We supply sampling consumables to water, food and pharmaceutical laboratories. They need a single-use 30 mm syringe filter that cleans samples of 10 to 100 ml by hand.

1. Volume is 5 million a year.
2. It must take out particles and bacteria, with at least 4 cm² of filtering area open to the liquid.
3. The inlet fits Luer lock syringes to ISO 80369-7: 6% female cone, 4.270 to 4.315 mm at the mouth, at least 7.5 mm deep; lugs 7.73 to 7.83 mm across. A gloved hand must lock it at 80 to 120 N mm, and it must bear a 35 N pull.
4. The outlet fits needles and tube fittings to the same standard: 6% male slip cone, 3.925 to 3.990 mm at the tip, at least 7.5 mm long, bore under 2.9 mm.
5. It must not leak when a thumb pushes 80 N on a 10 ml syringe of 14.5 mm bore, nor burst at three times that pressure.
6. No more than 0.5 ml of sample may stay behind in it.
7. Filters hang side by side over racked bottles: at most 37 mm wide and 28 mm tall.
8. Laboratories pay for waste by weight: at most 4.2 g.
9. Staff tell grades apart by colour, without reading a label. No pigment may touch the sample.
10. It meets water, buffers and dilute alcohols at room temperature, and must survive one autoclave run at 121 °C, unloaded, before use.
11. Factory cost is to stay under €0.25, before packing and sterilising.
12. The maker is a cleanroom plastics moulder. It has no unscrewing moulds and no hands for assembly, so every step must run automatically.

## Design

The syringe sets the pressure. A 14.5 mm bore has 165 mm², so 80 N gives 0.48 MPa, or 4.8 bar. I design for 5.5 bar and ask for no burst at 16.5 bar, which covers three times the thumb's push.

**How wide, and what has to fit in the width**

Four square centimetres needs a circle of 22.6 mm. I open 24.8 mm, which gives 4.8 cm² and leaves some area to clog. Using the full 37 mm allowed would open about 28.8 mm and 6.5 cm², but the discs would grow by a quarter in area and take the filter to about 4.7 g. The weight limit rules that out.

From the open circle I work outward, per side: 0.8 mm to seal the filter medium, 0.15 mm of play, a 0.3 mm stop ring, 0.4 mm for weld flash, and the joint, which starts at 28.1 mm diameter. A collar takes this to 31.6 mm and a coloured rim to 33 mm.

At 5.5 bar the halves are pushed apart by 0.55 × π/4 × 28.1² = 340 N. That load decides how the housing closes.

**Plastic and filter medium**

Acrylic would be clearer, but it softens below 121 °C. Polycarbonate survives the autoclave, but costs more and can craze in alcohol. Polypropylene takes both the heat and the liquids, and 3.8 g of it costs about a cent at €3 a kilogram. Both halves are natural medical PP, so only unpigmented plastic touches the sample.

The medium is a bought PES membrane disc, 26.4 mm across and 0.15 mm thick, with 0.22 µm pores. PES wets with water; plain PTFE would not.

**Holding something 0.15 mm thick**

The cheapest seal would clamp the membrane's edge between the halves. The stop allows a squeeze of 0.04 mm. I estimate, still to be tested, that the halves part by about 0.06 mm there at 5.5 bar, so a clamp alone would let sample past. I therefore heat-seal the edge to a flat land on the outlet half. Sample pressure then lays the membrane onto its seal instead of peeling it, and the inlet's seat only backs the seal.

The membrane also needs carrying over its whole face. A separate mesh would be another piece to buy and place, so I mould the support into the outlet half: thirteen ring grooves at 0.8 mm pitch, 0.5 mm wide and 0.3 mm deep, crossed by eight radial channels 0.7 mm wide. The inlet half has the same pattern to spread the sample, with its ribs 0.1 mm clear of the membrane so that liquid reaches all of the open circle.

Groove depth costs sample. Each pattern holds about 75 µl. The inlet clearance adds 48, the bore 45, the socket beyond the syringe tip up to 62, the ports about 8 and the membrane's pores about 50. That makes 0.36 ml.

Two crossed bars quarter the inlet port and break the jet. On the outlet side a 1.1 mm bar carries a round support 1 mm across. The two openings left beside it total 1.1 mm² where they meet the bore. At 1 ml/s the water runs there at 0.9 m/s, a velocity head of about 0.004 bar.

**Closing it for good**

A screwed housing with a gasket needs an extra piece and a thread that the maker can't unscrew from a mould. Glue adds a substance near the sample and time to cure. Moulding the rim round two loose halves would hold them, but the melt would press on an open joint beside the membrane. So I weld first and mould the rim afterwards.

PP melts and sets sharply, so a pointed ridge on a flat joint seals poorly under ultrasound. I use a shear joint: the outlet's edge is 0.36 mm larger in diameter than the collar's bore and melts its way in over 1.1 mm. The weld area is π × 28.1 × 1.1 = 97 mm², so 340 N gives 3.5 MPa of shear, and 10.5 MPa at 16.5 bar. A 0.5 mm pilot with about 0.07 mm of play a side centres the outlet before melting starts. The stop ring sets the depth and keeps flash from the membrane. About 18.5 mm³ melts; the trap holds about 19.

The discs bend under pressure. The inlet disc keeps 2.0 to 2.7 mm of wall under its grooves. The outlet is 1.8 mm thick at the flange and rises in a cone to 3.6 mm at the hub. My estimate, to be tested, is 11 MPa of bending at 5.5 bar. Bending stress goes with the inverse square of thickness, so half these walls would see about 44 MPa, past PP's yield of about 30. A flat outlet disc 3.6 mm thick throughout would add some 790 mm³, or 0.7 g, and bring the filter to 4.5 g. The cone puts material where it is needed.

The rim is green PP, moulded as a C-section over both flanges. It bonds to the halves, seals a second time, shares the parting load and carries the colour where no sample goes. It is also the grip: 120 N mm on 33 mm, with glove friction of 0.3, asks for a 12 N pinch.

**Three moulds and one line**

Five million a year pays for hardened multi-cavity moulds. In the inlet half's mould, the core forms grooves and collar, a polished pin forms the socket, and two slides form the underside, barrel and lugs. The lugs are short pieces of thread, so slides release them without unscrewing. The gate enters the collar's edge, where the rim hides it.

The outlet half parts at the flange's top edge, which keeps seams off the Luer cone and the weld face. Its gate sits on the central support, sunk 0.1 mm so that the mark stays below the face that carries the membrane.

For the rim, the welded capsule is the insert. The steel shuts on a flat 0.9 mm wide between the outlet's cone and the rim's opening, and on a bevel under the inlet disc.

The order is:

1. Lay the membrane on the outlet half and heat-seal it.
2. Turn that assembly over into the inlet's collar and weld it to the stop.
3. Load the capsule into the rim mould and inject the rim.

**Against the brief**

- Automatic work: met in layout; no step needs a hand or an unscrewing mould. Volume: not shown; cavities and cycle times for 5 million a year have to be worked out.
- Filtering area: met, 4.8 cm² on the sample's side against 4. Bacterial retention, and 100 ml by hand without clogging: to be tested.
- Inlet: sizes met as drawn. The cone is 4.3 mm projected to the mouth and 4.27 mm where it starts, behind a 0.5 mm lead-in; the socket is 10 mm deep and the lugs are 7.78 mm across. The cone is only 0.015 mm under its upper limit, so the moulds' spread must be measured. The 35 N pull shears and bends the lug roots: to be tested. Sealing at 80 to 120 N mm: to be tested.
- Outlet: met as drawn, with a 3.96 mm tip (0.03 mm under its limit, spread likewise open), 7.6 mm long including its 0.15 mm edge round, and a bore of 2.3 mm at its widest.
- Leakage at 4.8 bar and burst at three times that: to be tested. At 16.5 bar my bending estimate becomes 33 MPa, past yield, so I expect the discs to keep a small permanent bulge after the burst load. They must be thickened unless a plastic calculation shows that they hold.
- Sample left behind: met, 0.36 of 0.5 ml by calculation.
- Size: met, 33 of 37 mm wide and 25 of 28 mm tall.
- Mass: met, 3.8 of 4.2 g, from 4.2 cm³ of PP at 0.9 g/cm³.
- Colour and pigment: met; the rim stays dry.
- Liquids: met by choice of material. Autoclave run: to be tested.
- Cost: not costed; disc price, machine time and mould share have to be added up against €0.25. One plastic, one bought disc and no gasket or glue serve it.

The weak spots are these. The outlet's central support sits 0.1 mm low in an opening 3.4 mm across, so the membrane must sag onto it and then spans 1.2 mm around it, against 0.5 mm over the ring grooves. The burst test must look there first. The flash trap has little reserve: 0.02 mm more interference adds 1 mm³ of melt. Its rebate has to grow before release; 0.1 mm more height holds 3.5 mm³ more. Back flow would lift the membrane off its ribs and load the heat seal in peel. A wet membrane holds back air, so the user must prime with the outlet up. The pack has to forbid the one and show the other. A syringe narrower than 10 ml can exceed 5.5 bar at the same push. A 1 ml one of 4.7 mm bore would reach about 46 bar, which can burst the housing and spray the user; the standard socket can't refuse it and walls to hold it would break the weight limit, so every pack needs a warning, not drawn yet: 5.5 bar at most, and no syringe smaller than 10 ml, or the housing can burst. A user who overlooks it is still at risk. That stays open: I have to ask the buyer whether stronger walls may weigh more.

design.py (build123d, millimetres) builds the pieces and their assembly, and ends with product, the parts list, where each made piece names the folder of its shop programs. Its other words: bodies: what moves as one, the first standing still; joins: how the copies of a body hold; order: each copy with the way it comes from, and how far; stands: false if it is held, hung or bolted down; yearly: how many are made in a year; spec: the ratings, loads, sizes and flows of such a product.

FILE: design.py
"""30 mm syringe filter: a membrane is heat-sealed to one PP half, the other is welded on, and a green rim is moulded over both."""
from math import radians, tan

from build123d import *


DRAFT = tan(radians(1))

# Luer faces, ISO 80369-7
LUER_TAPER = 0.06  # on the diameter
TIP_D = 3.96  # male Luer slip
TIP_LENGTH = 7.6
TIP_EDGE_R = 0.15
SOCKET_D = 4.3  # female Luer lock, at its mouth
SOCKET_DEPTH = 10
SOCKET_LEAD_IN = 0.5
BARREL_D = 6.4
LUG_SPAN = 7.78
LUG_WIDTH = 3.1
LUG_CREST = 1  # thickness of the crest at the lug's square end
LUG_FLANK = 27.5
LUG_LEAD = 5  # right hand, two starts

# Membrane: its edge is heat-sealed to the outlet's flat land, and the inlet's seat backs the seal
MEMBRANE_D = 26.4  # the disc of the nominal 30 mm size
MEMBRANE_T = 0.15
PINCH = 0.04  # the seat's squeeze, set by the weld's stop and drawn into the membrane
SEAT_PLAY = 0.3  # on the membrane's diameter
RIB_CLEARANCE = 0.1  # lets the sample reach the whole membrane

# Shear joint of the ultrasonic weld, from the membrane outward and upward
STOP_Z = 11.3  # the halves land on each other here
STOP_WIDTH = 0.3  # this ring also keeps flash from the membrane
TRAP_WIDTH = 0.4  # flash trap: a half-round groove in the inlet, under a rebate in the outlet
TRAP_HEIGHT = 0.4  # of the rebate
WELD_INTERFERENCE = 0.36  # on the diameter; the halves are drawn as moulded and overlap by what melts
WELD_DEPTH = 1.1
WELD_STEP = 0.15  # height of the sloping step on which the melt starts
PILOT_LENGTH = 0.5  # guides the outlet before it meets the step
PILOT_PLAY = 0.05  # a side
SEAT_D = MEMBRANE_D + SEAT_PLAY
STOP_D = SEAT_D + 2 * STOP_WIDTH
COLLAR_BORE = STOP_D + 2 * TRAP_WIDTH
OUTLET_D = COLLAR_BORE + WELD_INTERFERENCE
PILOT_D = OUTLET_D + 2 * PILOT_PLAY
WELD_TOP = TRAP_HEIGHT + WELD_DEPTH
COLLAR_HEIGHT = WELD_TOP + WELD_STEP + PILOT_LENGTH

# Sump, ring grooves and radial channels, alike in both halves and all on one floor
OPEN_D = 24.8
RING_PITCH = 0.8
RING_COUNT = 13
GROOVE_WIDTH = 0.5
GROOVE_DEPTH = 0.3
GROOVE_SIDE = 65  # slope of the sides
CHANNEL_COUNT = 8
CHANNEL_WIDTH = 0.7
SUMP_D = 3.4
PORT_D = 3
PORT_DRAFT = 2  # degrees

# Rim
RIM_D = 33
RIM_OPENING = 26
RIM_LOWER_OPENING = 29
RIM_LOWER_LIP = 0.6
RIM_Z = 9.4
RIM_HEIGHT = 4.8
RIM_TOP_D = 29.8
RIM_BEVEL = 1.3  # height of the shoulder
RIM_FOOT_R = 1.3  # the parting line runs along the top of this round
RIM_SEAM = 0.05  # step at the parting line
RIM_EDGE_R = 0.25
RIM_OPENING_DRAFT = tan(radians(5))
MARK_RING_D = 28
EJECTOR_D = 1.8
EJECTOR_COUNT = 3
VENT_D = 0.9  # a pin that lets the air out where the melt meets
MARK_HEIGHT = 0.05

# Inlet half
BARREL_LENGTH = 8
BARREL_ROOT_R = 0.8
DISC_D = 27  # a bevel leads from here to the rim's lower lip
DISC_EDGE_Z = 8.8
INLET_D = 31.6
FLANGE_CHAMFER = 0.5  # follows the rim's foot
COLLAR_TOP_D = 29.6
COLLAR_BEVEL = 0.85  # follows the rim's shoulder
CROSS_WIDTH = 0.5  # bars across the port
SEAT_Z = STOP_Z - MEMBRANE_T + PINCH
RIB_Z = STOP_Z - MEMBRANE_T - RIB_CLEARANCE
FLANGE_Z = RIM_Z + RIM_LOWER_LIP
INLET_PARTING_Z = FLANGE_Z + FLANGE_CHAMFER
COLLAR_Z = STOP_Z + COLLAR_HEIGHT

# Outlet half
OUTLET_FLANGE_T = 1.8
CONE_D = 24.2  # the land outside this takes the welding horn and the rim's mould
CONE_RISE = 1.8
HUB_D = 5.4
HUB_HEIGHT = 2.5
HUB_ROOT_R = 0.3
HUB_EDGE_R = 0.2
BORE_D = 2.3  # at the tip
BORE_DRAFT = tan(radians(0.5))
BRIDGE_WIDTH = 1.1  # the bar across the port
SUPPORT_D = 1
SUPPORT_RECESS = 0.1  # keeps the gate's mark off the membrane
BRIDGE_TOP = OUTLET_FLANGE_T  # the bore begins on the mould's parting plane
OUTLET_LAND_Z = STOP_Z + OUTLET_FLANGE_T
HUB_Z = OUTLET_FLANGE_T + CONE_RISE
SHOULDER_Z = HUB_Z + HUB_HEIGHT
TIP_Z = SHOULDER_Z + TIP_LENGTH

# Places in the product
HEIGHT = STOP_Z + TIP_Z
INLET_AT = Rot(0, 0, -81)
MEMBRANE_AT = Pos(0, 0, STOP_Z - MEMBRANE_T)
OUTLET_AT = Pos(0, 0, STOP_Z) * Rot(0, 0, 3)
RIM_AT = Pos(0, 0, RIM_Z) * Rot(0, 0, -87)


def joint_wall(diameter, height, base=STOP_Z):
    """(r, z) on a drafted wall of the shear joint, at a height above the stop, which lies at z = base."""
    return diameter / 2 + height * DRAFT, base + height


# The inlet's edge, which the rim wraps, from below; the flange's underside is drafted for the mould's slides
INLET_EDGE = [(RIM_LOWER_OPENING / 2, RIM_Z), (RIM_LOWER_OPENING / 2, FLANGE_Z),
              (INLET_D / 2 - FLANGE_CHAMFER, FLANGE_Z + ((INLET_D - RIM_LOWER_OPENING) / 2 - FLANGE_CHAMFER) * DRAFT),
              (INLET_D / 2, INLET_PARTING_Z),
              (INLET_D / 2 - (COLLAR_Z - COLLAR_BEVEL - INLET_PARTING_Z) * DRAFT, COLLAR_Z - COLLAR_BEVEL),
              (COLLAR_TOP_D / 2, COLLAR_Z), joint_wall(PILOT_D, COLLAR_HEIGHT)]


def make_flow_field():
    """The room of the sump, ring grooves and radial channels, rising from z = 0."""
    outer_ring = (OPEN_D - GROOVE_WIDTH) / 2
    with BuildPart() as field:
        with BuildSketch(Plane.XZ):
            Trapezoid(SUMP_D / 2, GROOVE_DEPTH, 90, GROOVE_SIDE, align=Align.MIN)
            with Locations(*[(outer_ring - k * RING_PITCH, 0) for k in range(RING_COUNT)]):
                Trapezoid(GROOVE_WIDTH, GROOVE_DEPTH, GROOVE_SIDE, align=(Align.CENTER, Align.MIN))
        revolve(axis=Axis.Z)
        for k in range(CHANNEL_COUNT):
            with BuildSketch(Plane.YZ.rotated((0, 0, k * 360 / CHANNEL_COUNT))):
                Trapezoid(CHANNEL_WIDTH, GROOVE_DEPTH, GROOVE_SIDE, align=(Align.CENTER, Align.MIN))
            extrude(amount=outer_ring)
    return field.part


def make_lug():
    """A short piece of the Luer lock thread that rises to a square end on the +x axis."""
    root, crest = SOCKET_D / 2, LUG_SPAN / 2
    with BuildPart() as lug:
        with BuildLine() as quarter_turn:
            Helix(LUG_LEAD, LUG_LEAD / 4, crest, direction=(0, 0, -1))
        with BuildSketch(Plane.XZ):
            Polygon((root, -LUG_CREST), (crest, -LUG_CREST), (crest, LUG_CREST),
                    (root, LUG_CREST + (crest - root) * tan(radians(LUG_FLANK))), align=None)
        sweep(path=quarter_turn.line, is_frenet=True)
        Box(LUG_SPAN, LUG_WIDTH, LUG_LEAD, align=(Align.MIN, Align.MAX, Align.MIN), mode=Mode.INTERSECT)
    return lug.part


def make_inlet_half():
    """Origin: the middle of the socket's mouth."""
    field, lug = make_flow_field(), make_lug()
    root = (BARREL_D / 2, BARREL_LENGTH)
    floor = RIB_Z - GROOVE_DEPTH
    with BuildPart() as inlet:
        # Barrel, disc, collar with its pilot and weld face, flash trap, stop and seat
        with BuildSketch(Plane.XZ) as section:
            with BuildLine():
                trap = SagittaArc(joint_wall(COLLAR_BORE, 0), (STOP_D / 2, STOP_Z), TRAP_WIDTH / 2)
                Polyline(trap @ 1, (SEAT_D / 2, STOP_Z), (SEAT_D / 2 - (STOP_Z - SEAT_Z) * DRAFT, SEAT_Z),
                         (OPEN_D / 2 + RIB_CLEARANCE, SEAT_Z), (OPEN_D / 2, RIB_Z), (0, RIB_Z), (0, 0), (BARREL_D / 2, 0), root,
                         (DISC_D / 2, DISC_EDGE_Z), *INLET_EDGE, joint_wall(PILOT_D, WELD_TOP + WELD_STEP),
                         joint_wall(COLLAR_BORE, WELD_TOP), trap @ 0)
            make_face()
            fillet(section.vertices().sort_by_distance(root)[0], BARREL_ROOT_R)
        revolve(axis=Axis.Z)
        # Luer lock lugs
        with PolarLocations(0, 2):
            add(lug)
        # Female Luer socket
        with BuildSketch(Plane.XZ):
            Polygon((0, 0), (SOCKET_D / 2 + SOCKET_LEAD_IN, 0), ((SOCKET_D - SOCKET_LEAD_IN * LUER_TAPER) / 2, SOCKET_LEAD_IN),
                    ((SOCKET_D - SOCKET_DEPTH * LUER_TAPER) / 2, SOCKET_DEPTH), (0, SOCKET_DEPTH), align=None)
        revolve(axis=Axis.Z, mode=Mode.SUBTRACT)
        # Grooves and channels spread the sample
        with Locations(Pos(0, 0, RIB_Z) * Rot(180, 0, 0)):
            add(field, mode=Mode.SUBTRACT)
        # Port, quartered by two crossed bars
        with BuildSketch(Plane.XY.offset(floor).reverse()):
            Circle(PORT_D / 2)
            for turn in 45, -45:
                Rectangle(SUMP_D, CROSS_WIDTH, rotation=turn, mode=Mode.SUBTRACT)
        extrude(amount=floor - SOCKET_DEPTH, taper=PORT_DRAFT, mode=Mode.SUBTRACT)
    return inlet.part


def make_membrane():
    """A flat disc. Origin: the middle of its underside."""
    with BuildPart() as membrane:
        with BuildSketch():
            Circle(MEMBRANE_D / 2)
        extrude(amount=MEMBRANE_T)
    return membrane.part


def make_outlet_half():
    """Origin: the middle of the flat face that carries the membrane and lands on the inlet's stop."""
    field = make_flow_field()
    root = (HUB_D / 2, HUB_Z)
    shoulder = (HUB_D / 2 - HUB_HEIGHT * DRAFT, SHOULDER_Z)
    tip = (TIP_D / 2, TIP_Z)
    with BuildPart() as outlet:
        # Flange with the flash trap's rebate and the weld face, cone, hub and male Luer slip
        with BuildSketch(Plane.XZ) as section:
            Polygon((0, 0), (STOP_D / 2, 0), joint_wall(STOP_D, TRAP_HEIGHT, 0), joint_wall(OUTLET_D, TRAP_HEIGHT, 0),
                    joint_wall(OUTLET_D, OUTLET_FLANGE_T, 0), (CONE_D / 2, OUTLET_FLANGE_T), root, shoulder,
                    ((TIP_D + TIP_LENGTH * LUER_TAPER) / 2, SHOULDER_Z), tip, (0, TIP_Z), align=None)
            for corner, radius in (root, HUB_ROOT_R), (shoulder, HUB_EDGE_R), (tip, TIP_EDGE_R):
                fillet(section.vertices().sort_by_distance(corner)[0], radius)
        revolve(axis=Axis.Z)
        # Bore
        with BuildSketch(Plane.XZ):
            Polygon((0, BRIDGE_TOP), (BORE_D / 2 - (TIP_Z - BRIDGE_TOP) * BORE_DRAFT, BRIDGE_TOP),
                    (BORE_D / 2, TIP_Z), (0, TIP_Z), align=None)
        revolve(axis=Axis.Z, mode=Mode.SUBTRACT)
        # Grooves and channels gather the filtrate; the ribs between them carry the membrane
        add(field, mode=Mode.SUBTRACT)
        # Port, open on both sides of a bridge
        with BuildSketch(Plane.XY.offset(GROOVE_DEPTH)):
            Circle(PORT_D / 2)
            Rectangle(SUMP_D, BRIDGE_WIDTH, rotation=45, mode=Mode.SUBTRACT)
        extrude(amount=BRIDGE_TOP - GROOVE_DEPTH, taper=PORT_DRAFT, mode=Mode.SUBTRACT)
        # A support on the bridge keeps the membrane out of the port, and takes the gate
        with BuildSketch(Plane.XY.offset(SUPPORT_RECESS)):
            Circle(SUPPORT_D / 2)
        extrude(amount=GROOVE_DEPTH - SUPPORT_RECESS, taper=-PORT_DRAFT)
    return outlet.part


def make_rim():
    """Origin: the middle of its underside; the vent's mark lies on +x."""
    # The C-section's hollow is the edge of the welded halves
    capsule = [(RIM_OPENING / 2, OUTLET_LAND_Z), joint_wall(PILOT_D, OUTLET_FLANGE_T), *reversed(INLET_EDGE)]
    hollow = [(r, z - RIM_Z) for r, z in capsule]
    upper_lip = RIM_Z + RIM_HEIGHT - OUTLET_LAND_Z
    side = RIM_HEIGHT - RIM_BEVEL - RIM_FOOT_R
    edges = [(RIM_D / 2 - RIM_SEAM - side * DRAFT, RIM_HEIGHT - RIM_BEVEL), (RIM_TOP_D / 2, RIM_HEIGHT),
             (RIM_OPENING / 2 + upper_lip * RIM_OPENING_DRAFT, RIM_HEIGHT)]
    with BuildPart() as rim:
        with BuildSketch(Plane.XZ) as section:
            with BuildLine():
                round_foot = RadiusArc((RIM_D / 2 - RIM_FOOT_R, 0), (RIM_D / 2, RIM_FOOT_R), -RIM_FOOT_R)
                Polyline(round_foot @ 1, (RIM_D / 2 - RIM_SEAM, RIM_FOOT_R), *edges, *hollow, round_foot @ 0)
            make_face()
            fillet([section.vertices().sort_by_distance(edge)[0] for edge in edges], RIM_EDGE_R)
        revolve(axis=Axis.Z)
        # Marks of the ejectors and the vent pin on the top face
        with BuildSketch(Plane.XY.offset(RIM_HEIGHT - RIM_EDGE_R)):
            with PolarLocations(MARK_RING_D / 2, EJECTOR_COUNT, start_angle=180):
                Circle(EJECTOR_D / 2)
            with Locations((MARK_RING_D / 2, 0)):
                Circle(VENT_D / 2)
        extrude(amount=RIM_EDGE_R + MARK_HEIGHT)
    return rim.part


if __name__ == "__main__":
    assembly = Compound(children=[
        INLET_AT * make_inlet_half(),  # Inlet half-1
        MEMBRANE_AT * make_membrane(),  # Membrane-1
        OUTLET_AT * make_outlet_half(),  # Outlet half-1
        RIM_AT * make_rim(),  # Rim-1
    ])

BY_THE_RIM = {"grip": "Rim-1", "at": [RIM_D / 2, 0, RIM_Z + RIM_HEIGHT / 2]}

product = {
    "name": "30 mm syringe filter",
    "yearly": 5000000,
    "pieces": {
        "Inlet half": {"folder": "inlet_half", "material": "PP medical", "finish": "clear"},
        "Membrane": {"bought": "PES filter membrane disc 26.4 x 0.15, pores 0.22 um", "material": "PES", "finish": "white plastic",
                     "grams": 0.03},
        "Outlet half": {"folder": "outlet_half", "material": "PP medical", "finish": "clear"},
        "Rim": {"folder": "rim", "material": "PP medical", "finish": "#16a24c plastic"},
    },
    "bodies": {"filter": ["Inlet half-1", "Membrane-1", "Outlet half-1", "Rim-1"]},
    "joins": [
        ["Membrane-1", "Outlet half-1", "weld"],  # heat seal: a hot ring melts the land's PP into the pores of the disc's edge
        ["Outlet half-1", "Inlet half-1", "weld"],  # ultrasonic shear joint, run down to the stop
        ["Rim-1", "Inlet half-1", "overmould"],
        ["Rim-1", "Outlet half-1", "overmould"],
    ],
    "order": [
        {"group": "sealed outlet", "steps": [
            {"put": ["Outlet half-1"]},
            {"put": ["Membrane-1"], "from": [0, 0, -1], "travel": 10}]},
        {"group": "capsule", "steps": [
            {"put": ["Inlet half-1"]},
            {"put": ["@sealed outlet"], "from": [0, 0, 1], "travel": 10}]},
        {"put": ["@capsule"]},
        # The rim is not pushed on: it is injected round the capsule, which lies in its mould
        {"put": ["Rim-1"], "from": [0, 0, 1], "travel": 20},
    ],
    "stands": False,  # it is carried by the syringe
    "spec": {
        "size": [RIM_D, RIM_D, HEIGHT],
        "grams": 3.8,
        "mates": [["Inlet half-1", "luer female lock"], ["Outlet half-1", "luer male"]],
        "wetted": ["Inlet half-1", "Membrane-1", "Outlet half-1"],
        "meets": ["water", "ethanol", "autoclave"],
        "range_c": [4, 121],  # 121 is one autoclave run, unloaded; the pressure rating holds at room temperature
        "bar": 5.5,
        "loads": [{"in": "Inlet half-1", "bar": 5.5}, {"in": "Outlet half-1", "bar": 5.5}],
        "flows": [{"of": "water", "bar": 5.5, "in": [0, 0, 1], "out": [0, 0, HEIGHT - 1]}],
        "acts": [
            {"act": "lift", "mate": "blister pack", "from": 0, "to": 30, **BY_THE_RIM,
             "by": ["weight"], "curve": [[0, 0.037], [30, 0.037]], "source": "worked"},
            # The lugs run half a turn in the collar's thread before the cones meet
            {"act": "luer lock on", "mate": "luer male lock", "from": 0, "to": 200, **BY_THE_RIM, "hold": "syringe barrel",
             "by": ["the cones wedge", "the lugs rub in the syringe's collar"],
             "curve": [[0, 0], [180, 5], [190, 50], [200, 100]], "source": "worked, to the usual assembly torque"},
            {"act": "luer slip on the outlet", "mate": "luer female", "from": 0, "to": 5.7, **BY_THE_RIM, "hold": "needle hub",
             "by": ["the cones wedge"], "curve": [[0, 0], [5.3, 0.5], [5.7, 27]], "source": "worked, to the usual assembly force"},
            # The thumb presses the syringe's plunger, and the filter is not touched
            {"act": "syringe plunger", "mate": "syringe 10 ml", "from": 0, "to": 60, "grip": "syringe plunger", "hold": "syringe barrel",
             "by": ["back pressure"], "curve": [[0, 0], [1, 6], [4, 8], [6, 25], [58, 40], [60, 55]], "source": "worked"},
            {"act": "luer slip off the outlet", "mate": "luer female", "from": 5.7, "to": 0, **BY_THE_RIM, "hold": "needle hub",
             "by": ["friction of the cones"], "curve": [[5.7, 24], [5.3, 0.5], [0, 0]], "source": "worked, to the ISO 80369-7 test pull"},
            {"act": "luer lock off", "mate": "luer male lock", "from": 200, "to": 0, **BY_THE_RIM, "hold": "syringe barrel",
             "by": ["friction of the cones and lugs"], "curve": [[200, 70], [190, 35], [180, 5], [0, 0]], "source": "worked"},
        ],
    },
}
